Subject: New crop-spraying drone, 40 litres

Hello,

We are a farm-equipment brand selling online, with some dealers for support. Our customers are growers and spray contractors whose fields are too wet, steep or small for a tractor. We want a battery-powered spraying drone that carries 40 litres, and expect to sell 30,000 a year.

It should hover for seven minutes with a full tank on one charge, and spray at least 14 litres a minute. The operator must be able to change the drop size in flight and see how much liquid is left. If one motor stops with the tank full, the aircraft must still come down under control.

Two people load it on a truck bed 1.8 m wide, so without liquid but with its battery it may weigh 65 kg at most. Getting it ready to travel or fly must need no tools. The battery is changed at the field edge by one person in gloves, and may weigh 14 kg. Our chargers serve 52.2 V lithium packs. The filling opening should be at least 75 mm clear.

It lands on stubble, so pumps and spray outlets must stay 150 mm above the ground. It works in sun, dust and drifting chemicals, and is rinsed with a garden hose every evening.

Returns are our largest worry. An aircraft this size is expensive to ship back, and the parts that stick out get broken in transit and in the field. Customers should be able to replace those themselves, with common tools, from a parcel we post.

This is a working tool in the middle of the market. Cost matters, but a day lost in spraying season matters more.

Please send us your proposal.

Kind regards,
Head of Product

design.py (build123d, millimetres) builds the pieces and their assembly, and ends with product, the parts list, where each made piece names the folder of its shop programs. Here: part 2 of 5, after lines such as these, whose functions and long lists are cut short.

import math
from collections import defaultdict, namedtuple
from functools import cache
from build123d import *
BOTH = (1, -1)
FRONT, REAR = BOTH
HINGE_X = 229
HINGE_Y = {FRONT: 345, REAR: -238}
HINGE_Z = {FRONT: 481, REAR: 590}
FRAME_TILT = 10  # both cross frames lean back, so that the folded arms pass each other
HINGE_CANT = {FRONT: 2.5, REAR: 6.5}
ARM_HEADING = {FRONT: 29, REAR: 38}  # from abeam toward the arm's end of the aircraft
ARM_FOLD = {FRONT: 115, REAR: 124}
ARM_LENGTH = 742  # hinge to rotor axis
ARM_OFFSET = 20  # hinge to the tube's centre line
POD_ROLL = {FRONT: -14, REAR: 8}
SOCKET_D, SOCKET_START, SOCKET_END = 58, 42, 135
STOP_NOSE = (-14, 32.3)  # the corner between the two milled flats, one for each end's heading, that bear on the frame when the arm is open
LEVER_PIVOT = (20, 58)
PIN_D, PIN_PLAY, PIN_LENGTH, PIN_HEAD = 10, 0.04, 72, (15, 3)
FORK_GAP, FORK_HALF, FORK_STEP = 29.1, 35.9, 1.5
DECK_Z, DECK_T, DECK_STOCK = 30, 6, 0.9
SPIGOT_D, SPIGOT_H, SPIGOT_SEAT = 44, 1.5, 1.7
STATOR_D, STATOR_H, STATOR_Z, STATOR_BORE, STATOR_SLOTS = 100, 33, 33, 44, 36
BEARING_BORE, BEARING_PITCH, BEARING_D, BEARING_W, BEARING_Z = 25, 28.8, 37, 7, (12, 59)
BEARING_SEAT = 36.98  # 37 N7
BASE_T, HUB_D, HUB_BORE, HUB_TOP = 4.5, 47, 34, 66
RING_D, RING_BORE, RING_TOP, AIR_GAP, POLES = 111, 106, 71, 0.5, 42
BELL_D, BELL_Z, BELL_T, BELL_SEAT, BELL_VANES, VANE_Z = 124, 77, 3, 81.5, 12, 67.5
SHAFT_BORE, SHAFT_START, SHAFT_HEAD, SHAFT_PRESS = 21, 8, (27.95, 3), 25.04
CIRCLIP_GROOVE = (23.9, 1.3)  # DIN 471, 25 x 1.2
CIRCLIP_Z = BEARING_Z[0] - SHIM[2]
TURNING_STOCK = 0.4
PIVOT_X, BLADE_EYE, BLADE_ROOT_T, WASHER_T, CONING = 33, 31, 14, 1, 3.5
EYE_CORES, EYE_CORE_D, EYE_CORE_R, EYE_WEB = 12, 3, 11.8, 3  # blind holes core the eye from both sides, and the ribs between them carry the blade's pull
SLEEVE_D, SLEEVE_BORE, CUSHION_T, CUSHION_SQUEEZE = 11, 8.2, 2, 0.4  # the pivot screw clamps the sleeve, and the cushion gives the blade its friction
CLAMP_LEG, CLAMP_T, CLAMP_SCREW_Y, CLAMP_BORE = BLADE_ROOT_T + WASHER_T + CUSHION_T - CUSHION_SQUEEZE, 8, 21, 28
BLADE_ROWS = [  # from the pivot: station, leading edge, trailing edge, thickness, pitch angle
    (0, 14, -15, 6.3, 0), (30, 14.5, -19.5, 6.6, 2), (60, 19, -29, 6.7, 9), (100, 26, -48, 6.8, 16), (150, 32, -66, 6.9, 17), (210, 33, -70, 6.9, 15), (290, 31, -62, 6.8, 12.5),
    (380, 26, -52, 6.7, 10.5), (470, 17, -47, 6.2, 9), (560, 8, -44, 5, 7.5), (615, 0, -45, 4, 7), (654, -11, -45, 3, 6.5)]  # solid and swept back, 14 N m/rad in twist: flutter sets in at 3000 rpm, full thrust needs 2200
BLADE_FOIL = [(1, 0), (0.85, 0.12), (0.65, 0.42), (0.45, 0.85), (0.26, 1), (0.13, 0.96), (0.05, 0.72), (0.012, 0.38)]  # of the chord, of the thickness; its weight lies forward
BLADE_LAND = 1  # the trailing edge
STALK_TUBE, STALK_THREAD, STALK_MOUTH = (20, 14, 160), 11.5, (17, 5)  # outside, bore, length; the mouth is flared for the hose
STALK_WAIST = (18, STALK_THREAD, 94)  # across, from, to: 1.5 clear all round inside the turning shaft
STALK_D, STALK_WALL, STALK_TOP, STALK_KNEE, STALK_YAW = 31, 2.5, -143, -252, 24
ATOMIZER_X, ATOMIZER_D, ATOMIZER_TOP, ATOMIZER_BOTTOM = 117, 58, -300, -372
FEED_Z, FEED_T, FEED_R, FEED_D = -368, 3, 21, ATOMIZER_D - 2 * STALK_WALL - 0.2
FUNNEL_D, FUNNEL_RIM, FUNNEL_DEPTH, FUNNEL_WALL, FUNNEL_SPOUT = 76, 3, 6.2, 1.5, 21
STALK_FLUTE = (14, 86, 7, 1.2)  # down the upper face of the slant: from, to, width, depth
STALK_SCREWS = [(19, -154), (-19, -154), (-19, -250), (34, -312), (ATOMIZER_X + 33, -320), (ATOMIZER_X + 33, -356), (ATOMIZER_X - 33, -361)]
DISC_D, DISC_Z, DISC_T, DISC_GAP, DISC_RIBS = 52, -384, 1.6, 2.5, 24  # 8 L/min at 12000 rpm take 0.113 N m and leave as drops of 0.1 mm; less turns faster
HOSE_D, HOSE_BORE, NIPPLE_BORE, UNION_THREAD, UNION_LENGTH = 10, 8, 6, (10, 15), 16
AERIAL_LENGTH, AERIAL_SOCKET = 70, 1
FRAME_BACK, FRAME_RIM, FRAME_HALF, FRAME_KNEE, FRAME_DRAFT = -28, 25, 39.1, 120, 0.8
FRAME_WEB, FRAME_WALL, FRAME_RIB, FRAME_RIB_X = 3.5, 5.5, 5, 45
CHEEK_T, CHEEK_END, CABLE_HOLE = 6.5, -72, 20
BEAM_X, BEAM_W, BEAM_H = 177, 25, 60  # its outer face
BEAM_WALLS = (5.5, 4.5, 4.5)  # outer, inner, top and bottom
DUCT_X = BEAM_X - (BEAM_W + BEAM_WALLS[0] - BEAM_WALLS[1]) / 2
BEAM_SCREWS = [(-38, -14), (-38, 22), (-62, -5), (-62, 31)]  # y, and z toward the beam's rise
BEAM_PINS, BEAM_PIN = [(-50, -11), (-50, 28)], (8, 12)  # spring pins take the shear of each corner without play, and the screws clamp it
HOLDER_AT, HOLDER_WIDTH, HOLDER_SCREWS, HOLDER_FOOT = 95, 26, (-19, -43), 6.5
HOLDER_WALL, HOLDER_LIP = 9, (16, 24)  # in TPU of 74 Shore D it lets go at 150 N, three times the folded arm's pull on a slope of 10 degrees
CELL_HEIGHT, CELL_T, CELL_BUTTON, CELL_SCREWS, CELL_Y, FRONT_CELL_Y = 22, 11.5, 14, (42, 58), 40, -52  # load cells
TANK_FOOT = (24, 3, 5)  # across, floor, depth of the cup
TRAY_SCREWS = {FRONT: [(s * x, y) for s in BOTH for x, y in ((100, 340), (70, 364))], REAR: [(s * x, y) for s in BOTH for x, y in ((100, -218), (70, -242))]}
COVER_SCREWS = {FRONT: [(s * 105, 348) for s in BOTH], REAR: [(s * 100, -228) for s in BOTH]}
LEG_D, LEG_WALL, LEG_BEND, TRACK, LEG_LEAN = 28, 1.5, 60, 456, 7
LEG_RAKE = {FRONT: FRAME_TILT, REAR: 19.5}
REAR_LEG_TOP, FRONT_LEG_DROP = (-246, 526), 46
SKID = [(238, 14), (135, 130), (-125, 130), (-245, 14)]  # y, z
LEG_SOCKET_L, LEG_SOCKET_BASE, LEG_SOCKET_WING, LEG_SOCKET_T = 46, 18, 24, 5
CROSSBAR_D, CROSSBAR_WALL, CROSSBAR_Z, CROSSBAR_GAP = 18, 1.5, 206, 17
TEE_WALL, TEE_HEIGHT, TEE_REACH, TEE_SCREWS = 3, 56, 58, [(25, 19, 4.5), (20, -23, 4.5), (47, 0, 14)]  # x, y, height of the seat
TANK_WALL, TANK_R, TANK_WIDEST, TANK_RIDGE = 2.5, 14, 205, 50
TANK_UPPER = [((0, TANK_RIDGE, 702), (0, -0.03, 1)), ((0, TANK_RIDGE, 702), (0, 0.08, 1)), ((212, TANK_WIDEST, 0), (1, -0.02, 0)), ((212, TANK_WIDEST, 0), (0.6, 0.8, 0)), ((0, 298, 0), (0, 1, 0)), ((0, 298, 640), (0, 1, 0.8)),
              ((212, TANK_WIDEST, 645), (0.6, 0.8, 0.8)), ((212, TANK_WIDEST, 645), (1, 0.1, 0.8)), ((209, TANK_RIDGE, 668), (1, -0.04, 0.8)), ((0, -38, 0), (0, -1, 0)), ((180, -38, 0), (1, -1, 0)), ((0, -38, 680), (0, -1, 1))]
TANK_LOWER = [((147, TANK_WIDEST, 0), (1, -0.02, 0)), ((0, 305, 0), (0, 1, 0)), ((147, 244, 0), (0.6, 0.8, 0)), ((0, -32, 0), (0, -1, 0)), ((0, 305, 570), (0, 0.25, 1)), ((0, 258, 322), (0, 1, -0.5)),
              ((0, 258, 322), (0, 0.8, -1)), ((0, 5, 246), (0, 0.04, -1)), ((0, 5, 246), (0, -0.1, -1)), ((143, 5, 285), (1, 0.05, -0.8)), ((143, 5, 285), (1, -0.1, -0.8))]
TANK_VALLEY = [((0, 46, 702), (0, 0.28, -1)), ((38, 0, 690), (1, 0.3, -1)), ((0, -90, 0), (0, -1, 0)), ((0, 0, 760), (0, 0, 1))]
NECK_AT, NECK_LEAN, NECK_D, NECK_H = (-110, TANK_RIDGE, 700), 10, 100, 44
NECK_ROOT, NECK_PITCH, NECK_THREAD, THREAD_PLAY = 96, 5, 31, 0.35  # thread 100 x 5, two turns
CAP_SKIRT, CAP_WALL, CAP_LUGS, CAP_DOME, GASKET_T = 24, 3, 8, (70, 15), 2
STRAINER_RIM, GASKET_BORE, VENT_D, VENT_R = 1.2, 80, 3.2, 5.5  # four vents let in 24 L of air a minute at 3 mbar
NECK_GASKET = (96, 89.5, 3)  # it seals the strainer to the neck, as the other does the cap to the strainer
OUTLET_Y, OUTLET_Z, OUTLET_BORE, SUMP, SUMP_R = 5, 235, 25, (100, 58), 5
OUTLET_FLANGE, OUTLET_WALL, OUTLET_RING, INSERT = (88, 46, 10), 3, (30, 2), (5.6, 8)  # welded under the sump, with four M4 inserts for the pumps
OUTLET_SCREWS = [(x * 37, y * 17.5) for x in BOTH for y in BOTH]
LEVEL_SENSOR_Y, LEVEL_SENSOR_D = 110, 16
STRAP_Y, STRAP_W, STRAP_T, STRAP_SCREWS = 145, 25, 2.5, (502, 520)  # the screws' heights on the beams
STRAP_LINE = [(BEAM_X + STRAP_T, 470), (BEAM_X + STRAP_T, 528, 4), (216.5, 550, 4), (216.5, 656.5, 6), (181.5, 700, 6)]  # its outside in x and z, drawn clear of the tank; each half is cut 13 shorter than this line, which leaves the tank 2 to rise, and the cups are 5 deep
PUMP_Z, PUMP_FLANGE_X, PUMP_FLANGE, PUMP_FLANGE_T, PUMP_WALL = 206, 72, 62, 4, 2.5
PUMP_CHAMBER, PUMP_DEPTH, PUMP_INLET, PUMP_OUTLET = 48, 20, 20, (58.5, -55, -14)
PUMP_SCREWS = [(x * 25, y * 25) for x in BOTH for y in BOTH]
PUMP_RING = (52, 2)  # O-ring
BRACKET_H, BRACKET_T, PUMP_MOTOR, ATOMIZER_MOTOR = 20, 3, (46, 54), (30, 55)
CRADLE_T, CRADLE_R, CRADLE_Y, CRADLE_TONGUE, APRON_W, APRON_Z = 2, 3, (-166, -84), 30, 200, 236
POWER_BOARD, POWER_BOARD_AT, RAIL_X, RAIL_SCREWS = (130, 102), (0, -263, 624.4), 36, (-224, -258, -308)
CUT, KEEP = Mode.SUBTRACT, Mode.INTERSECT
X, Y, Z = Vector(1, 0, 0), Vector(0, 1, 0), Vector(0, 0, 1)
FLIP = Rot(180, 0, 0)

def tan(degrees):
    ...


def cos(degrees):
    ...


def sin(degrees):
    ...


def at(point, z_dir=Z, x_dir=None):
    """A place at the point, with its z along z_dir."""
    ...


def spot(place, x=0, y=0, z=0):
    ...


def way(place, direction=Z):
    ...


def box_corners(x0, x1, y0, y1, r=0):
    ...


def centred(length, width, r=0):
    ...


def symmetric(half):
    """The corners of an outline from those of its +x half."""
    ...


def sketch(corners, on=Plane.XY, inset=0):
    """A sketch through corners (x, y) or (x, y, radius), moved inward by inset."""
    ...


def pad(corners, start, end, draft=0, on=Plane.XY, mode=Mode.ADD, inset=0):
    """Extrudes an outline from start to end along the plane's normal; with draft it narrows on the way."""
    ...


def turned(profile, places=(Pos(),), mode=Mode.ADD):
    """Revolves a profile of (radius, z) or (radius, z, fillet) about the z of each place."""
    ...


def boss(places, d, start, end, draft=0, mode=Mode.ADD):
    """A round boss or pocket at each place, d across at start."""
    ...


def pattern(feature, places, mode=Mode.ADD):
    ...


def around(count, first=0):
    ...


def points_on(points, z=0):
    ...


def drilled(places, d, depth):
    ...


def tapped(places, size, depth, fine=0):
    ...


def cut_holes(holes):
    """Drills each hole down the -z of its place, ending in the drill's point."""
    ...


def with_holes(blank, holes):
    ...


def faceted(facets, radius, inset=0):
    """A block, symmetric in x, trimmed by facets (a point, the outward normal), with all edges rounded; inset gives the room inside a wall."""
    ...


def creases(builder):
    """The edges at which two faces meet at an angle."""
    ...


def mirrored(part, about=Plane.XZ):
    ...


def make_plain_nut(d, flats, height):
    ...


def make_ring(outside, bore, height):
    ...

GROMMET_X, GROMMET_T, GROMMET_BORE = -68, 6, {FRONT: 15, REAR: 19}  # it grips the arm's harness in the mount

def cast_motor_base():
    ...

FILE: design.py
def make_motor_base():
    r = BEARING_SEAT / 2
    with BuildPart() as base:
        add(cast_motor_base())
        turned(box_corners(SPIGOT_D / 2, 30, -SPIGOT_H, 0), mode=CUT)
        turned([(STATOR_BORE / 2, STATOR_Z), (30, STATOR_Z), (30, HUB_TOP), (STATOR_BORE / 2 - 0.5, HUB_TOP), (STATOR_BORE / 2, HUB_TOP - 0.5)], mode=CUT)
        turned([(0, BEARING_Z[1]), (r, BEARING_Z[1]), (r, HUB_TOP - 0.4), (r + 0.4, HUB_TOP), (0, HUB_TOP)], mode=CUT)
        turned([(0, -SPIGOT_H), (r + 0.4, -SPIGOT_H), (r, 0.4 - SPIGOT_H), (r, BEARING_Z[0] + BEARING_W), (0, BEARING_Z[0] + BEARING_W)], mode=CUT)
    return base.part


def make_stator():
    r = STATOR_D / 2
    with BuildPart() as stator:
        with BuildSketch():
            Circle(r - 13)
            Circle(STATOR_BORE / 2 + 0.02, mode=CUT)
            with PolarLocations(28.5, 8):
                Circle(4.5, mode=CUT)
        extrude(amount=STATOR_H)
        wound_tooth = pad([(r - 14, 0), (r - 13, -2.5), (r - 3, -2.5), (r - 2, 0), (r - 0.1, 0), (r - 0.1, STATOR_H), (r - 2, STATOR_H), (r - 3, STATOR_H + 2.5), (r - 13, STATOR_H + 2.5), (r - 14, STATOR_H)], -3, 3, on=Plane.XZ, mode=Mode.PRIVATE)
        pattern(wound_tooth, around(STATOR_SLOTS))
    return stator.part


def make_magnet_ring():
    with BuildPart() as ring:
        with BuildSketch():
            Circle(RING_D / 2)
            Circle(STATOR_D / 2 + AIR_GAP, mode=CUT)
            with PolarLocations(STATOR_D / 2, POLES):
                Rectangle(RING_BORE - STATOR_D - 0.4, 1.5, mode=CUT)
        extrude(amount=STATOR_H)
        turned(box_corners(RING_BORE / 2 + 0.02, RING_D / 2, STATOR_H, RING_TOP - STATOR_Z))
    return ring.part


PIVOTS = [turn * Pos(PIVOT_X, 0) for turn in around(2)]
CLAMP_SCREWS = [Pos(0, s * CLAMP_SCREW_Y) for s in BOTH]
BELL_HOLES = tapped([Pos(0, 0, BELL_SEAT) * p for p in PIVOTS], 8, 13.5) + tapped([Pos(0, 0, BELL_SEAT) * p for p in CLAMP_SCREWS], 5, 13)


def cast_motor_bell():
    top, bore = BELL_Z + BELL_T, BEARING_BORE / 2 - TURNING_STOCK
    with BuildPart() as bell:
        turned([(bore, HUB_TOP - TURNING_STOCK), (15.6, HUB_TOP - TURNING_STOCK), (16, BELL_Z), (BELL_D / 2, BELL_Z), (BELL_D / 2 - 0.2, top, 1.2), (28, top), (27.5, BELL_SEAT), (bore - 0.3, BELL_SEAT), (bore - 0.4, BELL_Z + 1)])
        boss([Pos()], BEARING_BORE, BELL_Z, top)  # the gate's diaphragm, which is bored away
        boss(PIVOTS, 26.5, BELL_Z + 1, BELL_SEAT, 5)
        boss(PIVOTS, 15, BELL_Z, RING_TOP, 3)
        boss(CLAMP_SCREWS, 12, BELL_Z, RING_TOP, 3)
        pattern(pad(box_corners(14, 52, -1.3, 1.3), BELL_Z, RING_TOP + 1, 3, mode=Mode.PRIVATE), around(BELL_VANES))  # fan vanes
        pattern(pad(box_corners(49.8, RING_D / 2, -4, 4, 1.2), BELL_Z, VANE_Z, 2, mode=Mode.PRIVATE), around(BELL_VANES))  # posts that carry the magnet ring
        boss(PIVOTS, 6, RING_TOP, BELL_SEAT, 2, CUT)
        boss(CLAMP_SCREWS, 3.7, RING_TOP, BELL_SEAT, 2, CUT)
    return bell.part


def make_motor_bell():
    r = BEARING_BORE / 2
    with BuildPart() as bell:
        add(cast_motor_bell())
        turned(box_corners(RING_BORE / 2, 60, 60, RING_TOP), mode=CUT)
        turned([(0, 60), (17, 60), (17, HUB_TOP + 0.8), (14.3, HUB_TOP + 0.8), (14.3, HUB_TOP), (r + 0.3, HUB_TOP), (r, HUB_TOP + 0.3), (r, 90), (0, 90)], mode=CUT)  # the hub touches the inner ring only
        cut_holes(BELL_HOLES)
    return bell.part


def shaft_profile():
    """The outside, from the circlip's end to the head, without the groove."""
    r, (head, height) = BEARING_BORE / 2, SHAFT_HEAD
    return [(r - 0.4, SHAFT_START), (r, SHAFT_START + 0.4), (r, HUB_TOP + 0.5), (SHAFT_PRESS / 2, HUB_TOP + 1.5), (SHAFT_PRESS / 2, BELL_SEAT), (head / 2, BELL_SEAT), (head / 2, BELL_SEAT + height)]


def make_motor_shaft():
    with BuildPart() as shaft:
        turned([(SHAFT_BORE / 2, SHAFT_START), *shaft_profile(), (SHAFT_BORE / 2, BELL_SEAT + SHAFT_HEAD[1])])
        turned(box_corners(CIRCLIP_GROOVE[0] / 2, 14, CIRCLIP_Z - CIRCLIP_GROOVE[1], CIRCLIP_Z), mode=CUT)
    return shaft.part


WASHER_D, WASHER_SEAT = 25, 0.5


def forged_blade_clamp():
    under, parting = CLAMP_LEG - WASHER_SEAT, CLAMP_LEG + 2
    bar = symmetric([(0, -34, 12), (20, -15, 8), (PIVOT_X + 16, -15, 13), (PIVOT_X + 16, 15, 13), (20, 15, 8), (0, 34, 12)])
    with BuildPart() as clamp:
        pad(bar, parting, CLAMP_LEG + CLAMP_T, 5)
        fillet(clamp.edges().group_by(Axis.Z)[-1], 2)
        pad(bar, parting, under, 5)
        pad(symmetric([(0, -31.5, 9), (16.5, -10, 10), (16.5, 10, 10), (0, 31.5, 9)]), under, -0.8, 3)
    return clamp.part


def make_blade_clamp():
    with BuildPart() as clamp:
        add(forged_blade_clamp())
        split(bisect_by=Plane.XY)
        boss([Pos()], CLAMP_BORE, -1, 30, mode=CUT)
        boss(PIVOTS, WASHER_D + 1, 0, CLAMP_LEG, mode=CUT)
        boss(PIVOTS, 8.1, 0, 30, mode=CUT)
        boss(CLAMP_SCREWS, 5.3, -1, 30, mode=CUT)
    return clamp.part


def make_blade_sleeve():
    r = SLEEVE_D / 2
    with BuildPart() as sleeve:
        turned([(SLEEVE_BORE / 2, 0), (r, 0), (r, CLAMP_LEG - 0.3), (r - 0.3, CLAMP_LEG), (SLEEVE_BORE / 2, CLAMP_LEG)])
    return sleeve.part


def blade_chord(row):
    """The leading and the trailing edge of a row of the blade."""
    x, lead, trail, _, pitch = row
    rise = max(x - 60, 0) * tan(CONING)
    return Vector(x, lead, rise + lead * tan(pitch)), Vector(x, trail, rise + trail * tan(pitch))


def blade_section(row):
    lead, trail = blade_chord(row)
    below, slim = max(0.5 - row[0] / 250, 0.2), min(0.3 + row[0] / 200, 1)  # the underside flattens outboard, and the full neck thins to the foil
    side = lambda share, land: [lead + (trail - lead) * c + Z * (share * t**slim * (row[3] - BLADE_LAND * 0.5) + land * c**0.5) for c, t in BLADE_FOIL]
    points = side(1 - below, BLADE_LAND / 2) + [lead] + side(-below, -BLADE_LAND / 2)[::-1]
    return Face(Wire([Edge.make_spline(points, parameters=list(range(len(points)))), Edge.make_line(points[-1], points[0])]))


@cache
def blade_foil():
    with BuildPart() as foil:
        loft([blade_section(row) for row in BLADE_ROWS])
    return foil.part


@cache
def make_blade_ccw():
    half = BLADE_ROOT_T / 2
    with BuildPart() as blade:
        add(blade_foil())
        turned([(0, -half), (BLADE_EYE / 2 - 0.2, -half, 1), (BLADE_EYE / 2, 0), (BLADE_EYE / 2 - 0.2, half, 1), (0, half)], [Rot(0, 0, 180)])
        split(bisect_by=Plane.YZ.offset(0.15 - BLADE_EYE / 2))  # a flat for the gate
        cores = [side * place for side in (Pos(), FLIP) for place in PolarLocations(EYE_CORE_R, EYE_CORES, 180 / EYE_CORES).locations]
        turned([(0, EYE_WEB / 2), (EYE_CORE_D / 2 - 0.1, EYE_WEB / 2, 1), (EYE_CORE_D / 2, half), (0, half)], cores, CUT)
        Cylinder(SLEEVE_D / 2 + 0.12, BLADE_ROOT_T, mode=CUT)
    return blade.part


def make_blade_cw():
    return mirrored(make_blade_ccw())


# ---------------------------------------------------------------- Atomizer


STALK_SEATS = [at((0, s * STALK_TUBE[0] / 2, 10 - STALK_TUBE[2]), Y * s) for s in BOTH]  # for the screws that hold the shells or the aerial
STALK_HOLES = tapped(STALK_SEATS, 4, 5)
SHELL_SEATS, SHELL_GRIP = [Pos(0, 0, DECK_T - DECK_Z) * seat for seat in STALK_SEATS], 3


def stalk_waist():
    r, (d, first, last) = STALK_TUBE[0] / 2, STALK_WAIST
    return [(r, -first), (d / 2, -first - 2), (d / 2, 2 - last), (r, -last)]


def make_stalk_tube():
    outside, bore, length = STALK_TUBE
    with BuildPart() as tube:
        turned([(bore / 2, -STALK_MOUTH[1]), (STALK_MOUTH[0] / 2, 0), (outside / 2 - 0.7, 0), (outside / 2, -0.7), *stalk_waist(), (outside / 2, -length), (bore / 2, -length)])  # M20 x 1 at the top
        cut_holes(STALK_HOLES)
    return tube.part


def make_stalk_nut():
    """It fits inside the lower motor's hub."""
    return make_plain_nut(STALK_TUBE[0], 27, 6)


SLANT_TOP = [Vector(17, 0, STALK_KNEE + 28), Vector(ATOMIZER_X + 6, 0, ATOMIZER_TOP - 17)]
SLANT_FACE = Plane(SLANT_TOP[0], SLANT_TOP[1] - SLANT_TOP[0], (SLANT_TOP[1] - SLANT_TOP[0]).cross(Y))


def stalk_body(inset):
    r, cup = STALK_D / 2 - inset, ATOMIZER_D / 2 - inset
    with BuildPart() as slant:
        pad([(-17, STALK_KNEE + 28, 9), (-17, STALK_KNEE - 14, 16), (ATOMIZER_X - 16, ATOMIZER_BOTTOM + 9, 9), *((p.X, p.Z, 9) for p in reversed(SLANT_TOP))], -1, 17 - inset, 3, Plane.XZ, inset=inset)
        fillet(slant.edges().group_by(Axis.Y)[0], 7 - inset)
    with BuildPart() as body:
        add(slant.part)
        turned([(0, STALK_TOP + 0.4 + inset), (r, STALK_TOP + inset), (r, STALK_KNEE + 8), (0, STALK_KNEE + 4)], [Rot(0, 0, 90)])
        turned([(0, ATOMIZER_TOP + 1 - inset), (cup, ATOMIZER_TOP - inset, 10 - inset), (cup, ATOMIZER_BOTTOM - inset), (0, ATOMIZER_BOTTOM - 0.6 - inset)], [Pos(ATOMIZER_X, 0) * Rot(0, 0, 90)])
    return body.part


def stalk_flute():
    """It is formed by a slide."""
    first, last, width, depth = STALK_FLUTE
    with BuildPart() as flute:
        pad(box_corners(first, last, -width / 2, width / 2, width / 2 - 0.5), -depth, 0.5, -50, SLANT_FACE)
        extrude(flute.faces().sort_by(Axis((0, 0, 0), SLANT_FACE.z_dir))[-1], 200, dir=Z)
    return flute.part


STALK_JOINTS = [at((x, 0, z), -Y) for x, z in STALK_SCREWS]
STALK_EAR = 7


@cache
def stalk_half():
    """The -y half, without its screw holes."""
    rim = ATOMIZER_D / 2 - 1
    with BuildPart() as half:
        add(stalk_body(0))
        boss(STALK_JOINTS, 10, 0, STALK_EAR, 2)
        add(stalk_body(STALK_WALL), mode=CUT)
        boss(SHELL_SEATS[1:], 12, SHELL_GRIP + 0.4, -2.5, 1)
        boss([Pos()], STALK_TUBE[0], STALK_TOP - 10, STALK_KNEE + 40, mode=CUT)
        for z in (STALK_TOP - 4, STALK_TOP - 19, STALK_TOP - 39):  # ribs that steady it on the tube
            turned([(STALK_TUBE[0] / 2, z - 0.9), (STALK_D / 2 - 1, z - 1.3), (STALK_D / 2 - 1, z + 1.3), (STALK_TUBE[0] / 2, z + 0.9)], [Rot(0, 0, 90)])
        for z in (FEED_Z - FUNNEL_WALL - 2, FEED_Z + FEED_T):  # the groove for the feed plate and the funnel
            turned(box_corners(rim - 3, rim, z, z + 2), [Pos(ATOMIZER_X, 0) * Rot(0, 0, 90)])
        boss([Pos(ATOMIZER_X - FEED_R, 0, FEED_Z)], HOSE_D, FEED_T, FEED_T + 3, mode=CUT)
        turned([(0, -3), (2.25, -3), (2.15, SHELL_GRIP), (4, SHELL_GRIP), (4.1, 9), (0, 9)], SHELL_SEATS[1:], CUT)
        add(stalk_flute(), mode=CUT)
        split(bisect_by=Plane.XZ)
    return half.part


def make_stalk_shell():
    with BuildPart() as shell:
        add(stalk_half())
        turned([(0, -1), (1.7, -1), (1.6, 3), (3, 3), (3.1, 20), (0, 20)], STALK_JOINTS, CUT)
    return shell.part


def make_stalk_back():
    with BuildPart() as back:
        add(stalk_half())
        boss(STALK_JOINTS, 2.4, 0, STALK_EAR, 0.5, CUT)
    return mirrored(back.part)


def barb_profile(start, length):
    """The outside of a hose spigot."""
    r = HOSE_BORE / 2
    return [(r + 0.6, start), (r + 0.25, start + length - 2), (r, start + length)]


SMALL_MOTOR_SCREWS = [Pos(0, s * 9.5) for s in BOTH]
FEED_SPIGOT = 12


def make_hose_clamp():
    with BuildPart() as clamp:
        boss([Pos()], HOSE_D + 0.6, FEED_T + 3, FEED_T + FEED_SPIGOT - 2)
        pad(box_corners(-2, 2, 0, 8.5, 1), FEED_T + 3, FEED_T + FEED_SPIGOT - 2)
        turned([(0, 0), *barb_profile(0, FEED_T + FEED_SPIGOT), (0, FEED_T + FEED_SPIGOT)], mode=CUT)
    return clamp.part


def make_hose_union():
    r, length, bore = UNION_THREAD[0] / 2, UNION_THREAD[1], NIPPLE_BORE / 2
    with BuildPart() as union:
        with BuildSketch():
            RegularPolygon(7, 6, major_radius=False)
            Circle(bore, mode=CUT)
        extrude(amount=4)
        turned([(bore, -length), (r, -length), (r, 1), (6.5, 1), (6.5, 5), (8.5, 5), (8.5, UNION_LENGTH, 2), (bore, UNION_LENGTH)])
    return union.part


def make_feed_plate():
    """The liquid under it cools the motor on it."""
    with BuildPart() as plate:
        boss([Pos()], FEED_D, 0, FEED_T, 2)
        turned([(0, 0), *barb_profile(0, FEED_T + FEED_SPIGOT), (0, FEED_T + FEED_SPIGOT)], [Pos(-FEED_R, 0)])
        boss([Pos(-FEED_R, 0)], NIPPLE_BORE + 0.2, 0, FEED_T + FEED_SPIGOT, 1.5, CUT)
        boss([Pos()], 11, 0, FEED_T, 3, CUT)
        boss(SMALL_MOTOR_SCREWS, 3.6, 0, FEED_T, 3, CUT)
    return plate.part


def funnel_profile():
    lip, r, spout, rim, floor, wall = FEED_D / 2, ATOMIZER_D / 2 - 4.1, FUNNEL_SPOUT / 2, FUNNEL_D / 2, -FUNNEL_DEPTH, FUNNEL_WALL
    return [(lip, 0), (r - wall + 0.1, 0), (r - wall, floor), (spout + 0.1, floor), (spout, floor - 5), (spout + wall, floor - 5), (spout + wall + 0.1, floor - wall), (rim - 0.1, floor - wall, 1.5),
            (rim, floor - wall + FUNNEL_RIM), (r, floor - wall + FUNNEL_RIM), (r, -wall), (lip, -wall)]


def make_feed_funnel():
    """It stands still, and leads the liquid to the disc's hub all round."""
    with BuildPart() as funnel:
        turned(funnel_profile())
    return funnel.part


def make_small_motor(d, length):
    """The case of a sealed brushless motor, standing on its front face."""
    with BuildPart() as case:
        turned([(0, 12), (2.55, 12), (2.55, 0), (d / 2, 0, 0.5), (d / 2, length, 2), (0, length)])
        boss(SMALL_MOTOR_SCREWS, 3, 0, 6, mode=CUT)
    return case.part


ATOMIZER_SOCKET = at((-ATOMIZER_MOTOR[0] / 2 - 6, 0, ATOMIZER_MOTOR[1] - 3), (-cos(40), 0, sin(40)))


def make_atomizer_motor():
    with BuildPart() as case:
        add(make_small_motor(*ATOMIZER_MOTOR))
        turned(box_corners(3, 4, -12, 0), [ATOMIZER_SOCKET])  # M8 socket
    return case.part


PUMP_SOCKET = at((PUMP_MOTOR[0] / 2 + 7, 0, 36), X)


def make_pump_motor():
    with BuildPart() as case:
        add(make_small_motor(*PUMP_MOTOR))
        turned(box_corners(3, 4, -8, 0), [PUMP_SOCKET])  # M8 socket
    return case.part


def flatted_bore(start, end):
    """The hole for a 5 mm shaft with its flat."""
    with BuildSketch(Plane.XY.offset(start)) as hole:
        Circle(2.52)
        with Locations((4.02, 0)):
            Rectangle(4, 6, mode=CUT)
    extrude(hole.sketch, end - start, mode=CUT)


def make_motor_spindle(plain, flat, thread=0):
    with BuildPart() as spindle:
        boss([Pos()], 5, 11.95, -plain - flat)
        pad(box_corners(2, 6, -3, 3), -plain, -plain - flat, mode=CUT)
        if thread:
            boss([Pos()], 4, -plain - flat, -plain - flat - thread)
    return spindle.part


DISC_HUB = 8
DISC_SHAFT = FEED_Z + FEED_T - DISC_Z - DISC_HUB


DISC_EYE = FUNNEL_SPOUT + 2 * FUNNEL_WALL + 2


def make_spray_disc():
    r, eye = DISC_D / 2, DISC_EYE / 2
    with BuildPart() as disc:
        turned([(0, 0), (r, 0), (r - 0.05, DISC_T), (5.2, DISC_T, 2), (5, DISC_HUB), (0, DISC_HUB)])
        pattern(pad(box_corners(eye, r - 0.3, -0.55, 0.55), DISC_T, DISC_T + DISC_GAP, 1, mode=Mode.PRIVATE), around(DISC_RIBS))
        flatted_bore(0, DISC_HUB)
    return disc.part


def make_disc_cover():
    """The disc's upper layer, welded to its ribs."""
    return make_ring(DISC_D, DISC_EYE, DISC_T)


def make_aerial():
    with BuildPart() as aerial:
        boss([Pos()], 6.35, 0, STALK_TUBE[2] + AERIAL_SOCKET)  # its feed ends in an SMA socket
        turned([(0, 17), (STALK_TUBE[1] / 2 - 0.5, 17), (STALK_TUBE[1] / 2 - 0.05, 16), (STALK_TUBE[1] / 2 - 0.05, 0), (STALK_TUBE[0] / 2, 0), (5.5, -AERIAL_LENGTH, 4), (0, -AERIAL_LENGTH)])
        boss([up(STALK_TUBE[2]) * seat for seat in STALK_SEATS], 4.1, 0, -6.3, mode=CUT)
    return aerial.part


# ---------------------------------------------------------------- Skeleton

FRAMES = {end: Pos(0, HINGE_Y[end], HINGE_Z[end]) * Rot(FRAME_TILT, 0, 0) * Rot(0, 0, 90 - 90 * end) for end in BOTH}


def fork_place(end, hand):
    """A hinge in its cross frame: x outward, y to the frame's end. On the -x hand it is turned over, so that one root and one lock serve all four arms."""
    return Pos(hand * HINGE_X, 0) * Rot(0, 90 - 90 * hand - hand * HINGE_CANT[end], 0)


def root_place(end, side, fold=0):
    return FRAMES[end] * fork_place(end, end * side) * Rot(0, 0, ARM_HEADING[end] - fold)


def tip_place(end, side):
    hand = end * side
    return root_place(end, side) * Pos(ARM_LENGTH, ARM_OFFSET) * Rot(90 - 90 * hand + hand * POD_ROLL[end], 0, 0)


def frame_middle(end, x):
    """The height of a cross frame's centre line."""
    return (max(abs(x), FRAME_KNEE) - HINGE_X) * tan(HINGE_CANT[end])


def flange(end, upper):
    """The upper (1) or lower (-1) face of a cross frame's middle, looking out."""
    return Plane(FRAMES[end] * at((0, FRAME_BACK, frame_middle(end, 0) + upper * FRAME_HALF), (0, tan(FRAME_DRAFT), upper), X))


def on_flange(end, upper, points):
    """Upright screw places where these (x, y) meet that face."""
    face = flange(end, upper)
    return [at((x, y, face.origin.Z - (y - face.origin.Y) * face.z_dir.Y / face.z_dir.Z), Z * upper) for x, y in points]


def seen_from(place, places):
    return [place.inverse() * p for p in places]


BEAM_ENDS = {end: spot(FRAMES[end], 0, FRAME_BACK, frame_middle(end, BEAM_X)) for end in BOTH}
BEAM_RUN = BEAM_ENDS[FRONT] - BEAM_ENDS[REAR]
BEAM = at(BEAM_ENDS[REAR], BEAM_RUN, X)  # z forward along the beams, y down


def beam_point(x, y, above=0):
    return spot(BEAM, x, -above, (y - BEAM_ENDS[REAR].Y) / BEAM_RUN.Y * BEAM_RUN.length)


def hoop_point(side, y, z):
    return Vector(side * (TRACK / 2 - (z - LEG_D / 2) * tan(LEG_LEAN)), y, z)


LEG_TOPS = {FRONT: tuple(spot(FRAMES[FRONT], 0, FRAME_BACK - LEG_SOCKET_BASE, -FRONT_LEG_DROP))[1:], REAR: REAR_LEG_TOP}


def leg_point(end, side, z):
    y, top = LEG_TOPS[end]
    return hoop_point(side, y + end * (top - z) * tan(LEG_RAKE[end]), z)


def leg_socket_place(end, side):
    """z down the leg, x toward the frame's pad."""
    top = hoop_point(side, *LEG_TOPS[end])
    return at(top, leg_point(end, side, 0) - top, (0, 1, end * tan(LEG_RAKE[end])))


def hoop_place(side):
    return at((side * TRACK / 2, 0, LEG_D / 2), (1, 0, side * tan(LEG_LEAN)), Y)


def beam_screws(end, side, x=BEAM_X, points=BEAM_SCREWS):
    hand = end * side
    return [FRAMES[end] * at((hand * x, y, frame_middle(end, BEAM_X) + end * z), X * hand) for y, z in points]


def holder_place(end, side):
    """On the beam's face, level with the folded arm: x outward, y away from the beam."""
    _, y, z = spot(root_place(end, side, ARM_FOLD[end]), HOLDER_AT, ARM_OFFSET)
    return at((side * BEAM_X, y, z), (X * side).cross(way(FRAMES[end]) * -end), X * side)


def cradle_screws(side, x):
    return [at(beam_point(side * x, y), X * -side) for y in (CRADLE_Y[0] + 14, CRADLE_Y[1] - 14)]


def strap_seats(side):
    """For the screws that hold the tank's strap to a beam."""
    return [at((side * BEAM_X, STRAP_Y, z), X * side) for z in STRAP_SCREWS]


HOLDER_REACH = spot(root_place(FRONT, 1, ARM_FOLD[FRONT]), HOLDER_AT, ARM_OFFSET).X - BEAM_X
HOLDER_SEATS = [at((0, y, 0), X) for y in HOLDER_SCREWS]
CELLS = [at(beam_point(side * (BEAM_X - BEAM_W / 2 - 1), CELL_Y, BEAM_H / 2), way(BEAM, -Y), BEAM_RUN) for side in BOTH] + [flange(FRONT, 1).location * Pos(0, FRONT_CELL_Y - FRAME_BACK) * Rot(0, 0, 90)]
CELL_SEATS = [Pos(x, 0) for x in CELL_SCREWS]
WING_SEATS = [at((LEG_SOCKET_BASE, s * LEG_SOCKET_WING, LEG_SOCKET_L - 10), -X) for s in BOTH]
LEG_BOLT = at((LEG_SOCKET_BASE, 0, 24), -X)
LEG_BOLT_GRIP = LEG_SOCKET_BASE + LEG_D / 2 + 3


# ---------------------------------------------------------------- Frame and landing gear


def stop_face(end):
    """How far inside the hinge the root's nose meets the frame."""
    return spot(Rot(0, 0, ARM_HEADING[end]), *STOP_NOSE).X


CLIP_PEG, CLIP_RING = 5, Pos(1, 18.5) * Rot(0, 0, -32) * at((0, 0, 0), X)  # holds an arm's harness beside the hinge


def clip_seat(end):
    return Pos(stop_face(end), FRAME_RIM - 6)


def make_cable_clip(end):
    r = GROMMET_BORE[end] / 2 + 0.2
    with BuildPart() as clip:
        pad(box_corners(0, 2, -6, 14), -6, 6)
        boss([CLIP_RING], 2 * r + 4, -3, 3)
        boss([CLIP_RING], 2 * r, -9, 9, mode=CUT)
        turned([(0, 0), (CLIP_PEG / 2, 0), (CLIP_PEG / 2, 5.4), (CLIP_PEG / 2 + 0.5, 5.4), (CLIP_PEG / 2 + 0.5, 5.8), (1.5, 9), (0, 9)], [at((0, 0, 0), -X)])
        pad(box_corners(-10, 0, -0.8, 0.8), -4, 4, mode=CUT)
    return clip.part


def fork_pins(end):
    return [Pos(), Pos(spot(Rot(0, 0, ARM_HEADING[end]), *LEVER_PIVOT))]


def leg_pad_outline(end):
    socket = FRAMES[end].inverse() * leg_socket_place(end, end)
    low = spot(socket, LEG_SOCKET_BASE, 0, LEG_SOCKET_L)
    return [(low.X - 40, -42), (low.X - 34, low.Z - 5, 6), (low.X + 32, low.Z + 2, 8), (low.X + 32, low.Z + 20, 8), (BEAM_X + 3, -36)], Plane(socket * at((LEG_SOCKET_BASE, 0, 0), X))


def leg_pad_core():
    """The pocket behind a rear leg's pad."""
    outline, face = leg_pad_outline(REAR)
    with BuildPart() as pocket:
        mouth = sketch([(c[0], min(c[1], frame_middle(REAR, c[0]) - FRAME_HALF + 3.5), 9) for c in outline], Plane.XZ.offset(-FRAME_BACK), 4)
        extrude(mouth, 68, dir=Y, taper=1.5)
        split(bisect_by=face.offset(6.5))
    return pocket.part


@cache
def cast_frame(end):
    """Half of it is built and then mirrored. Outlines lie in x and z, and are drawn along +y."""
    back, fork = -FRAME_BACK, Plane(fork_place(end, 1) * Plane.XZ.location)
    band = lambda xs, half, r=0: [(x, frame_middle(end, x) - half, r) for x in xs] + [(x, frame_middle(end, x) + half, r) for x in reversed(xs)]
    lock, wall, rib = fork_pins(end)[1].position, stop_face(end), FRAME_RIB / 2
    outline, face = leg_pad_outline(end)
    with BuildPart() as leg_pad:
        pad(outline, back, -40, FRAME_DRAFT, Plane.XZ)
        if end == REAR:
            split(bisect_by=face)
            add(leg_pad_core(), mode=CUT)
        else:
            split(bisect_by=Plane((0, FRAME_RIM - 12, -40), z_dir=(0, -1, 0.55)))
            pad([(c[0], c[1], 8) for c in outline], back - 6.5, -40, -1.5, Plane.XZ, CUT, 4.5)
    with BuildPart() as cheek:
        middle = frame_middle(end, BEAM_X)
        pad(box_corners(BEAM_X - 1, BEAM_X + CHEEK_T + 1, middle - 38, middle + 38), back, -CHEEK_END, FRAME_DRAFT, Plane.XZ)
        split(bisect_by=Plane((0, FRAME_BACK, middle - end * 36), z_dir=(0, 0.5, end)))
    with BuildPart() as frame:
        middle, ears = band([-10, FRAME_KNEE, HINGE_X + wall - 11], FRAME_HALF), band([HINGE_X + wall - 7, HINGE_X + 30], FRAME_HALF - FORK_STEP)
        pad(middle[:3] + ears + middle[3:], back, -80, FRAME_DRAFT, Plane.XZ)
        pad([(-20, FRAME_BACK - 1), (HINGE_X + 16, FRAME_BACK - 1), (HINGE_X + 14, 36, 20), (HINGE_X + lock.X + 12, lock.Y + 12, 12), (HINGE_X + lock.X - 15, lock.Y + 12, 12), (HINGE_X + wall - 14, FRAME_RIM, 4), (-20, FRAME_RIM)], -70, 70, mode=KEEP)
        add([leg_pad.part, cheek.part])
        pad(box_corners(wall + 0.9, 60, 1.2 - FORK_GAP, FORK_GAP - 1.2), back, -80, -0.55, fork, CUT)
        pad(box_corners(-80, 0, 0.9 - FORK_GAP, FORK_GAP - 0.9), -FRAME_RIM, -80, -0.55, fork, CUT)
        for first, last in ((-20, FRAME_RIB_X - rib), (FRAME_RIB_X + rib, FRAME_KNEE - rib), (FRAME_KNEE + rib, HINGE_X + wall - 6)):
            corners = band([first, last], FRAME_HALF - FRAME_WALL, 3)
            lean = lambda x, z: (z - frame_middle(end, x)) * tan(HINGE_CANT[end]) * (x > BEAM_X)
            pad([(x - lean(x, z), z, r) for x, z, r in corners], back - FRAME_WEB, -80, -1.2, Plane.XZ, CUT)
        split(bisect_by=Plane.YZ)
        mirror(about=Plane.YZ)
    return frame.part


def duct_mouths(end):
    return [at((s * DUCT_X, FRAME_BACK, frame_middle(end, BEAM_X)), -Y) for s in BOTH]


def make_duct_grommet():
    r = CABLE_HOLE / 2
    with BuildPart() as grommet:
        turned([(r - 2, 0.2 - FRAME_WEB), (r, 0.2 - FRAME_WEB), (r + 0.2, 0), (r + 2.5, 0), (r + 2.5, 1.5, 0.7), (r - 2, 1.5, 1.2)])
    return grommet.part


def frame_holes(end):
    own = lambda places: seen_from(FRAMES[end], places)
    on_top = on_flange(end, 1, COVER_SCREWS[end]) + ([CELLS[2] * seat for seat in CELL_SEATS] if end == FRONT else [])
    rails = on_flange(end, 1, [(s * RAIL_X, y) for s in BOTH for y in RAIL_SCREWS[:2]]) if end == REAR else []
    return (drilled(own([p for s in BOTH for p in beam_screws(end, s, BEAM_X + CHEEK_T)]), 5.3, 8) + tapped(own([leg_socket_place(end, s) * p for s in BOTH for p in (*WING_SEATS, LEG_BOLT)]), 5, 8.5)
            + tapped(own(on_flange(end, -1, TRAY_SCREWS[end]) + on_top), 4, 8) + tapped(own(rails), 3, 7.5) + drilled(duct_mouths(end), CABLE_HOLE, 5)
            + drilled(own([p for s in BOTH for p in beam_screws(end, s, BEAM_X + CHEEK_T, BEAM_PINS)]), BEAM_PIN[0], 8) + drilled([fork_place(end, hand) * clip_seat(end) * at((0, 0, 0), X) for hand in BOTH], CLIP_PEG, 7))


def make_cross_frame(end):
    with BuildPart() as frame:
        add(cast_frame(end))
        for hand in BOTH:
            fork = fork_place(end, hand)
            pad(box_corners(stop_face(end), 60, -40, 90), -FORK_GAP, FORK_GAP, on=Plane(fork), mode=CUT)
            boss([fork * pin * turn for pin in fork_pins(end) for turn in (Pos(), FLIP)], PIN_HEAD[0] + 2, FORK_HALF, 45, mode=CUT)
            boss([fork * pin for pin in fork_pins(end)], PIN_D, -45, 45, mode=CUT)
            for first, last in ((0, BEAM_X), (BEAM_X + CHEEK_T, HINGE_X)):
                pad(box_corners(hand * first, hand * last, CHEEK_END - 1, FRAME_BACK), -60, 60, mode=CUT)
        cut_holes(frame_holes(end))
    return frame.part


def make_front_frame():
    return make_cross_frame(FRONT)


def make_rear_frame():
    return make_cross_frame(REAR)


def beam_section(side):
    outer, inner, flat = BEAM_WALLS
    with BuildSketch() as section:
        add(sketch(box_corners(side * (BEAM_X - BEAM_W), side * BEAM_X, -BEAM_H / 2, BEAM_H / 2, 3)))
        add(sketch(box_corners(side * (BEAM_X - BEAM_W + inner), side * (BEAM_X - outer), flat - BEAM_H / 2, BEAM_H / 2 - flat, 1.5)), mode=CUT)
    return section.sketch


def beam_holes(side):
    small = [holder_place(end, side) * seat for end in BOTH for seat in HOLDER_SEATS] + cradle_screws(side, BEAM_X - BEAM_W) + [CELLS[side < 0] * seat for seat in CELL_SEATS] + strap_seats(side)
    pins = [p for end in BOTH for p in beam_screws(end, side, points=BEAM_PINS)]
    return tapped(seen_from(BEAM, beam_screws(FRONT, side) + beam_screws(REAR, side)), 5, 8) + tapped(seen_from(BEAM, small), 4, 7.5) + drilled(seen_from(BEAM, pins), BEAM_PIN[0], 7)


def make_side_beam(side):
    with BuildPart() as beam:
        extrude(beam_section(side), BEAM_RUN.length + 20, dir=Z, both=True)
        for end in BOTH:
            split(bisect_by=Plane(BEAM.inverse() * FRAMES[end] * at((0, FRAME_BACK, 0), -Y)))
        cut_holes(beam_holes(side))
    return beam.part


def make_right_beam():
    return make_side_beam(1)


def make_left_beam():
    return make_side_beam(-1)


HOLDER_HOLES = drilled([seat * FLIP for seat in HOLDER_SEATS], 4.3, HOLDER_FOOT + 0.2)

def holder_room():
    """The clip's bore and mouth, which widen to both faces."""
    r, (lip_x, lip_y) = SOCKET_D / 2, HOLDER_LIP
    mouth = [(HOLDER_REACH + lip_x + x, lip_y + x * tan(30)) for x in (-10, 40)]
    with BuildPart() as room:
        for s in BOTH:
            boss([Pos(HOLDER_REACH, 0)], 2 * r + 0.2, 0, s * 15, -4)
            pad(mouth + [(x, -y) for x, y in reversed(mouth)], 0, s * 15, -4)
    return room.part


def moulded_arm_holder():
    half = HOLDER_WIDTH / 2
    bracket = [(1, -13), (HOLDER_REACH - 26, -13), (HOLDER_REACH - 20, 22), (1, 8)]
    with BuildPart() as holder:
        for s in BOTH:
            pad(box_corners(0, HOLDER_FOOT, HOLDER_SCREWS[1] - 7, 9, 1), 0, s * half, 0.6)
            pad(bracket, 0, s * half, 1)
        for s in BOTH:
            pad([(HOLDER_FOOT, -9.5, 2), (HOLDER_REACH - 27, -9.5), (HOLDER_REACH - 23, 17.5), (HOLDER_FOOT, 5.5, 2)], s * 1.5, s * half, -1, mode=CUT)
            boss([Pos(HOLDER_REACH, 0)], SOCKET_D + 2 * HOLDER_WALL, 0, s * half, 1)
        middle = (SOCKET_D + HOLDER_WALL + 0.6) / 2
        groove = revolve(sketch([(middle - 1.1, 1.5), (middle + 1.1, 1.5), (middle + 1.3, half), (middle - 1.3, half)], Plane.YZ), Axis.Z, 180, mode=Mode.PRIVATE)
        pattern(groove, [Pos(HOLDER_REACH, 0) * turn for turn in (Pos(), FLIP)], CUT)
        add(holder_room(), mode=CUT)
    return holder.part


def make_arm_holder():
    return with_holes(moulded_arm_holder(), HOLDER_HOLES)


def hoop_corners():
    """The hoop's centre line in its own plane, from the front leg's top to the rear one's."""
    low = LEG_D / 2
    points = [hoop_point(1, *LEG_TOPS[FRONT]), leg_point(FRONT, 1, low), *(hoop_point(1, y, z) for y, z in SKID), leg_point(REAR, 1, low), hoop_point(1, *LEG_TOPS[REAR])]
    return [spot(hoop_place(1).inverse(), *point) for point in points]


HOOP_HOLES = drilled([at(top + (down := (knee - top).normalized()) * LEG_BOLT.position.Z - Z.cross(down) * LEG_D / 2, -Z.cross(down)) for top, knee in (hoop_corners()[:2], hoop_corners()[:-3:-1])], 6.6, LEG_D + 1)


def make_landing_hoop():
    with BuildPart() as hoop:
        with BuildLine() as path:
            FilletPolyline(*hoop_corners(), radius=LEG_BEND)
        with BuildSketch(Plane(hoop_corners()[0], Z, hoop_corners()[1] - hoop_corners()[0])):
            Circle(LEG_D / 2)
            Circle(LEG_D / 2 - LEG_WALL, mode=CUT)
        sweep(path=path.wire())
        cut_holes(HOOP_HOLES)
    return hoop.part


LEG_SOCKET_HOLES = drilled([seat * Pos(0, 0, LEG_SOCKET_T) for seat in WING_SEATS], 5.3, 7) + drilled([LEG_BOLT * Pos(0, 0, LEG_BOLT_GRIP)], 5.3, LEG_BOLT_GRIP + 1)


def leg_socket_section():
    with BuildSketch() as section:
        Circle(LEG_D / 2 + 3)
        add(sketch(box_corners(LEG_SOCKET_BASE - LEG_SOCKET_T, LEG_SOCKET_BASE, -LEG_SOCKET_WING - 6, LEG_SOCKET_WING + 6, 1.5)))
        Circle(LEG_D / 2 + 0.1, mode=CUT)
    return section.sketch


def make_leg_socket():
    with BuildPart() as socket:
        extrude(leg_socket_section(), LEG_SOCKET_L, dir=Z)
        cut_holes(LEG_SOCKET_HOLES)
    return socket.part


PLUG_END = LEG_BOLT.position.Z + 6


def make_leg_plug():
    """It shuts the leg against water and carries the cross bolt's squeeze"""
    outline = symmetric([(LEG_D / 2, 0), (LEG_D / 2, 3), (1.5, 3, 1), (1.5, PLUG_END - 12, 0.5), (6, PLUG_END - 12, 3.5), (6, PLUG_END, 4)])
    with BuildPart() as plug:
        for s in BOTH:
            pad(outline, 0, s * LEG_D / 2, 1, Plane.YZ)
        boss([at((0, 0, LEG_BOLT.position.Z), X * s) for s in BOTH], 5.6, 0, LEG_D / 2, -1, CUT)
        boss([Rot(0, 0, 90)], LEG_D - 2 * LEG_WALL - 0.3, -1, PLUG_END + 1, mode=KEEP)
    return plug.part


CROSSBAR_HALF = hoop_point(1, 0, CROSSBAR_Z).X
CROSSBAR_HOLES = drilled([at((CROSSBAR_D / 2, 0, s * (CROSSBAR_HALF - TEE_SCREWS[2][0])), X) for s in BOTH], 4.3, CROSSBAR_D + 1)


def make_crossbar():
    with BuildPart() as bar:
        turned(box_corners(CROSSBAR_D / 2 - CROSSBAR_WALL, CROSSBAR_D / 2, CROSSBAR_GAP - CROSSBAR_HALF, CROSSBAR_HALF - CROSSBAR_GAP), [Rot(0, 0, 90)])
        cut_holes(CROSSBAR_HOLES)
    return bar.part


TEE_LEG = Rot(0, 0, -6.75) * at((0, 0, 0), Y, -Z)  # the leg's lean, as seen square to the clamp
TEE_BAR = at((0, 0, 0), X, -Z)
TEE_GAP = 0.4  # the halves stop short of each other, so that the screws squeeze leg and crossbar


def tee_sleeves(wall):
    """Round the leg and the crossbar."""
    with BuildPart() as sleeves:
        boss([TEE_LEG], LEG_D + 2 * wall, -TEE_HEIGHT / 2, TEE_HEIGHT / 2)
        boss([TEE_BAR], CROSSBAR_D + 2 * wall, 0, TEE_REACH)
    return sleeves.part


@cache
def make_tee_clamp():
    half, lean = TEE_HEIGHT / 2 - 0.5, tan(LEG_LEAN)
    with BuildPart() as clamp:
        add(tee_sleeves(TEE_WALL))
        pad([(5, -half - 1), (23, -half - 3, 5), (42, 0), (29, half - 2, 5), (5, half)], 0, TEE_SCREWS[0][2], 2)
        boss([Pos(*TEE_SCREWS[2][:2])], 11, 0, TEE_SCREWS[2][2], 2)
        pad([(x, s * half - x * lean) for x, s in ((-30, -1), (TEE_REACH - 0.5, -1), (TEE_REACH - 0.5, 1), (-30, 1))], TEE_GAP, 30, 1.5, mode=KEEP)
        add(tee_sleeves(0), mode=CUT)
        boss([Pos(x, y) for x, y, _ in TEE_SCREWS], 4.6, 0, 15, 0.6, CUT)
    return clamp.part


def make_tee_back():
    return mirrored(make_tee_clamp(), Plane.XY)


def make_load_cell():
    with BuildPart() as cell:
        pad([(-9, 3), (32, 3), (32, 0), (66, 0), (66, CELL_T), (-9, CELL_T)], -8, 8, on=Plane.XZ)
        boss([at((x, 0, (CELL_T + 3) / 2), Y) for x in (16, 20)], 5, -9, 9, mode=CUT)
        turned([(0, CELL_T), (CELL_BUTTON / 2, CELL_T), (CELL_BUTTON / 2, CELL_HEIGHT - TANK_FOOT[1], 1), (0, CELL_HEIGHT - TANK_FOOT[1])])
        boss(CELL_SEATS, 4.3, 0, CELL_T, mode=CUT)
    return cell.part


# ---------------------------------------------------------------- Tank and pumps

NECK = Pos(*NECK_AT) * Rot(0, -NECK_LEAN, 0)
OUTLET = Pos(0, OUTLET_Y, OUTLET_Z)
TANK_FLOOR = Plane(TANK_LOWER[7][0], X, TANK_LOWER[7][1])
LEVEL_SENSOR = TANK_FLOOR.location * Pos(0, OUTLET_Y - LEVEL_SENSOR_Y)
TANK_HOLES = drilled([OUTLET * FLIP], OUTLET_BORE, 5) + drilled([LEVEL_SENSOR], LEVEL_SENSOR_D, 5)


def neck_thread(foot, crest, start, turns, tip=1.2):
    """A bead with 30 degree flanks."""
    half = tip / 2 + abs(crest - foot) * tan(30)
    with BuildPart() as bead:
        with BuildLine() as path:
            Helix(NECK_PITCH, turns * NECK_PITCH, foot, (0, 0, start))
        sweep(sketch([(foot, start - half), (crest, start - tip / 2), (crest, start + tip / 2), (foot, start + half)], Plane.XZ), path.wire(), is_frenet=True)
    return bead.part


@cache
def tank_body(inset):
    """With its neck as long as it is blown."""
    shoulder = (tuple(spot(CELLS[0], 0, 0, CELL_HEIGHT)), (0, *tuple(-way(CELLS[0]))[1:]))
    ledge = (tuple(spot(CELLS[2], 0, 0, CELL_HEIGHT)), (0, *tuple(way(CELLS[2]))[1:]))
    groove = [ledge, ((20, 262, 0), (1, -0.2, 0)), ((0, 262, 0), (0, -1, 0)), ((0, 340, 0), (0, 1, 0)), ((0, 0, 250), (0, 0, -1))]  # it passes the front load cell as the tank is lowered
    sump = [(tuple(spot(OUTLET, *point)), normal) for point, normal in (((0, 0, 0), (0, 0, -1)), ((0, 0, 40), (0, 0, 1)), ((SUMP[0] / 2, 0, 0), (1, 0, 0)), *(((0, s * SUMP[1] / 2, 0), (0, s, 0)) for s in BOTH))]
    with BuildPart() as body:
        add(faceted(TANK_UPPER + [shoulder], TANK_R, inset))
        add(faceted(TANK_LOWER, TANK_R, inset))
        fillet(creases(body), 3 + inset)
        add([faceted(groove, 8, -inset), faceted(TANK_VALLEY, 10, -inset)], mode=CUT)
        fillet(creases(body), 6 - inset)
        turned([(0, -30), (76 - inset, -30), (72 - inset, -8, 10), (NECK_D / 2 + 4 - inset, 19 - inset / 2, 4), (NECK_ROOT / 2 - inset, 23 - inset / 2), (NECK_ROOT / 2 - inset, 2 * NECK_H), (0, 2 * NECK_H)], [NECK * Rot(0, 0, 60)])
        add(faceted(sump, SUMP_R, inset))
        fillet(creases(body), 3.5 + inset)
        r = NECK_ROOT / 2 - inset
        add(NECK * Rot(0, 0, 90) * neck_thread(r - 0.3, r + 0.4 if inset else NECK_D / 2, NECK_THREAD, 2))  # inside, the wall sinks a little into the bead
    return body.part


def make_tank():
    with BuildPart() as tank:
        add(tank_body(0))
        boss([NECK], 2 * NECK_D, NECK_H, 3 * NECK_H, mode=CUT)
        add(tank_body(TANK_WALL), mode=CUT)
        cut_holes(TANK_HOLES)
    return tank.part


def make_outlet_flange():
    """Its rim, ring and posts are welded to the tank on a hot plate."""
    (length, width, height), seats = OUTLET_FLANGE, points_on(OUTLET_SCREWS)
    with BuildPart() as outlet:
        pad(centred(length, width, 5), height, 0, 1)
        pad(centred(length, width, 5), height, OUTLET_WALL, 1, mode=CUT, inset=OUTLET_WALL)
        boss([Pos()], OUTLET_BORE + 2 * OUTLET_WALL + 0.6, 0, height, 1)
        boss(seats, 10, 0, height, 1)
        boss([Pos()], OUTLET_BORE + 0.3, 0, height, 0.8, CUT)
        boss(seats, INSERT[0], 0, INSERT[1] + 0.5, 0.5, CUT)
    return outlet.part


def make_tank_foot():
    """A cup over a load cell's button; its flare lets the tank down upright."""
    (d, floor, depth), r = TANK_FOOT, CELL_BUTTON / 2 + 1
    with BuildPart() as foot:
        turned([(0, 0), (r, 0), (r + depth * tan(18), -depth), (d / 2 - 0.2, -depth), (d / 2, floor), (0, floor)])
    return foot.part


def make_tank_strap(side):
    """One half, with x outward; the right one ends in the buckle's socket, the left one in its plug."""
    half, top = STRAP_W / 2, STRAP_LINE[-1][1]
    with BuildPart() as strap:
        pad(symmetric(STRAP_LINE), -half, half, on=Plane.XZ)
        pad(symmetric(STRAP_LINE), -half - 1, half + 1, on=Plane.XZ, mode=CUT, inset=STRAP_T)
        pad(box_corners(10, 240, STRAP_SCREWS[0] - 10, top + 10), -20, 20, on=Plane.XZ, mode=KEEP)
        cut_holes(drilled([at((BEAM_X + STRAP_T, 0, z), X) for z in STRAP_SCREWS], 4.3, 4))
        pad(box_corners(0, 30 if side > 0 else 14, top - STRAP_T, top + 7.5, 1.5), -15, 15, on=Plane.XZ)
        if side > 0:
            pad(box_corners(-1, 18, top, top + 5), -11, 11, on=Plane.XZ, mode=CUT)
            pad(box_corners(7, 14, top, top + 5), -20, 20, on=Plane.XZ, mode=CUT)  # windows, through which two fingers free the plug
        else:
            pad(box_corners(-17, 2, top + 0.2, top + 4.8), -10.8, 10.8, on=Plane.XZ)
            pad(box_corners(-13.8, -7.2, top + 0.2, top + 4.8), -12, 12, on=Plane.XZ)
    return strap.part


STRAINER_SEAT = NECK_H + 0.8 * NECK_GASKET[2]
CAP_SEAT = STRAINER_SEAT + STRAINER_RIM + 0.85 * GASKET_T
CAP_THREAD = [turn * Pos(0, 0, NECK_THREAD + NECK_PITCH * ((k + 0.5) / CAP_LUGS - 0.5) + THREAD_PLAY - 0.05 - CAP_SEAT) for k, turn in enumerate(around(CAP_LUGS, 90 + 180 / CAP_LUGS))]


def cap_windows():
    """The cap's thread is in eight lengths, each moulded through a window outside the gasket"""
    r = NECK_D / 2
    with BuildPart() as windows:
        pattern(pad([(r - 2.6, -9.2), (r + 0.2, -9.2), (r + 1.8, 0, 48), (r + 0.2, 9.2), (r - 2.6, 9.2)], 0, CAP_SKIRT + 2, -1, mode=Mode.PRIVATE), CAP_THREAD)
    return windows.part


def make_tank_cap():
    r, (dome_d, dome_h), wall, lip = NECK_D / 2 + THREAD_PLAY, CAP_DOME, CAP_WALL, GASKET_BORE / 2 + 0.3
    with BuildPart() as cap:
        turned([(r + 0.4, -CAP_SKIRT), (r + wall + 0.8, -CAP_SKIRT), (r + wall + 0.2, wall, 1.5), (dome_d / 2, wall), (dome_d / 2 - 2, dome_h, 3), (0, dome_h), (0, dome_h - wall), (dome_d / 2 - 2 - wall, dome_h - wall),
                (dome_d / 2 - wall, 0), (lip - 1.8, 0), (lip - 1.6, -2.8), (lip, -2.8), (lip, 0), (r, 0)])
        boss([Pos(), *(turn * Pos(VENT_R, 0) for turn in around(4))], VENT_D, dome_h - wall, dome_h, mode=CUT)
        add(cap_windows(), mode=CUT)
        pattern(Rot(0, 0, -10) * neck_thread(r + 1.1, NECK_ROOT / 2 + THREAD_PLAY, -NECK_PITCH / 36, 1 / 18), CAP_THREAD)
        pattern(pad([(r + 1, -CAP_SKIRT), (r + 12, -CAP_SKIRT), (r + 11, 6, 2), (r + 2, 7, 1)], -2, 2, on=Plane.XZ, mode=Mode.PRIVATE) & pad(centred(140, 4), -CAP_SKIRT, 8, 1, mode=Mode.PRIVATE), around(CAP_LUGS))
        pattern(pad(box_corners(12, dome_d / 2 - 5, -1.2, 1.2), dome_h, dome_h + 3, 3, mode=Mode.PRIVATE), around(CAP_LUGS))
    return cap.part


def make_cap_gasket():
    return make_ring(NECK_ROOT - 1, GASKET_BORE, GASKET_T)


def make_vent_valve():
    r = VENT_D / 2
    with BuildPart() as valve:
        turned([(0, -1.8), (9, -0.5), (9, 0), (r, 0), (r, CAP_WALL), (r + 0.6, CAP_WALL + 0.2), (1, CAP_WALL + 2.5), (0, CAP_WALL + 2.5)])
    return valve.part


def make_strainer():
    r = NECK_ROOT / 2 - TANK_WALL
    with BuildPart() as strainer:
        turned([(r + 2.3, STRAINER_RIM), (r + 2.3, 0.07), (r - 0.7, 0.07), (r - 1, -10), (r - 8, -80), (0, -80), (0, -79.2), (r - 8.8, -79.2), (r - 2, -10), (r - 2, STRAINER_RIM)])
    return strainer.part


SENSOR_SOCKET = at((19, 0, 7), X)


def make_level_sensor():
    r = LEVEL_SENSOR_D / 2
    with BuildPart() as sensor:
        turned([(0, -40), (5, -40, 3), (5, -10), (r + 0.5, -TANK_WALL - 0.6), (r + 0.5, -TANK_WALL - 0.2), (r, -TANK_WALL - 0.2), (r, 0), (15, 0), (15, 12, 2), (0, 12)])
        turned(box_corners(1.7, 2.5, -5, 0), [SENSOR_SOCKET])  # M5 socket
    return sensor.part


PUMP_BODY = Pos(0, OUTLET_Y, PUMP_Z)
PUMP_FACES = [at((s * PUMP_FLANGE_X, 0, 0), X * s, Y) for s in BOTH]
PUMP_SPIGOTS = [at((s * PUMP_OUTLET[0], 0, PUMP_OUTLET[2]), -Y) for s in BOTH]
PUMP_TOP, PUMP_FOOT_T = OUTLET_Z - OUTLET_FLANGE[2] - PUMP_Z, 3.5
PORT_FACE = -PUMP_OUTLET[1] - UNION_LENGTH
PUMP_PORTS = [spigot * Pos(0, 0, PORT_FACE) for spigot in PUMP_SPIGOTS]
PUMP_HOLES = tapped(PUMP_PORTS, UNION_THREAD[0], UNION_THREAD[1] + 1.5, 1)


def pump_chamber(face):
    r, inlet, mean = PUMP_CHAMBER / 2, PUMP_INLET / 2, sum(PUMP_RING) / 2
    with BuildPart() as chamber:
        turned([(0, 60), (50, 60), (50, 0), (mean + 1.35, 0), (mean + 1.3, -1.55), (mean - 1.3, -1.55), (mean - 1.35, 0), (r + 0.2, 0), (r - 0.2, -PUMP_DEPTH), (inlet + 0.4, -PUMP_DEPTH), (inlet - 0.4, -PUMP_FLANGE_X), (0, -PUMP_FLANGE_X)], [face * Rot(0, 0, 20)])
        boss([face * p for p in points_on(PUMP_SCREWS)], 3.4, 0, -PUMP_FLANGE_T - 0.5, 0.6)
    return chamber.part


def pump_throat():
    mean = sum(OUTLET_RING) / 2
    with BuildPart() as throat:
        turned([(0, 0), (8.5, 0), (8.8, PUMP_TOP), (mean - 1.35, PUMP_TOP), (mean - 1.3, PUMP_TOP - 1.55), (mean + 1.3, PUMP_TOP - 1.55), (mean + 1.35, PUMP_TOP), (mean + 1.35, 40), (0, 40)])
        pad(centred(*OUTLET_FLANGE[:2]), PUMP_TOP, 90, inset=-2)
        boss(points_on(OUTLET_SCREWS, PUMP_TOP), 4.5, 0, -PUMP_FOOT_T - 0.5, 0.6)
    return throat.part


def pump_flange_outline():
    half = PUMP_FLANGE / 2
    return symmetric([(0, -half - 0.6), (half, -half, 6), (half, half, 6), (0, half + 0.6)])
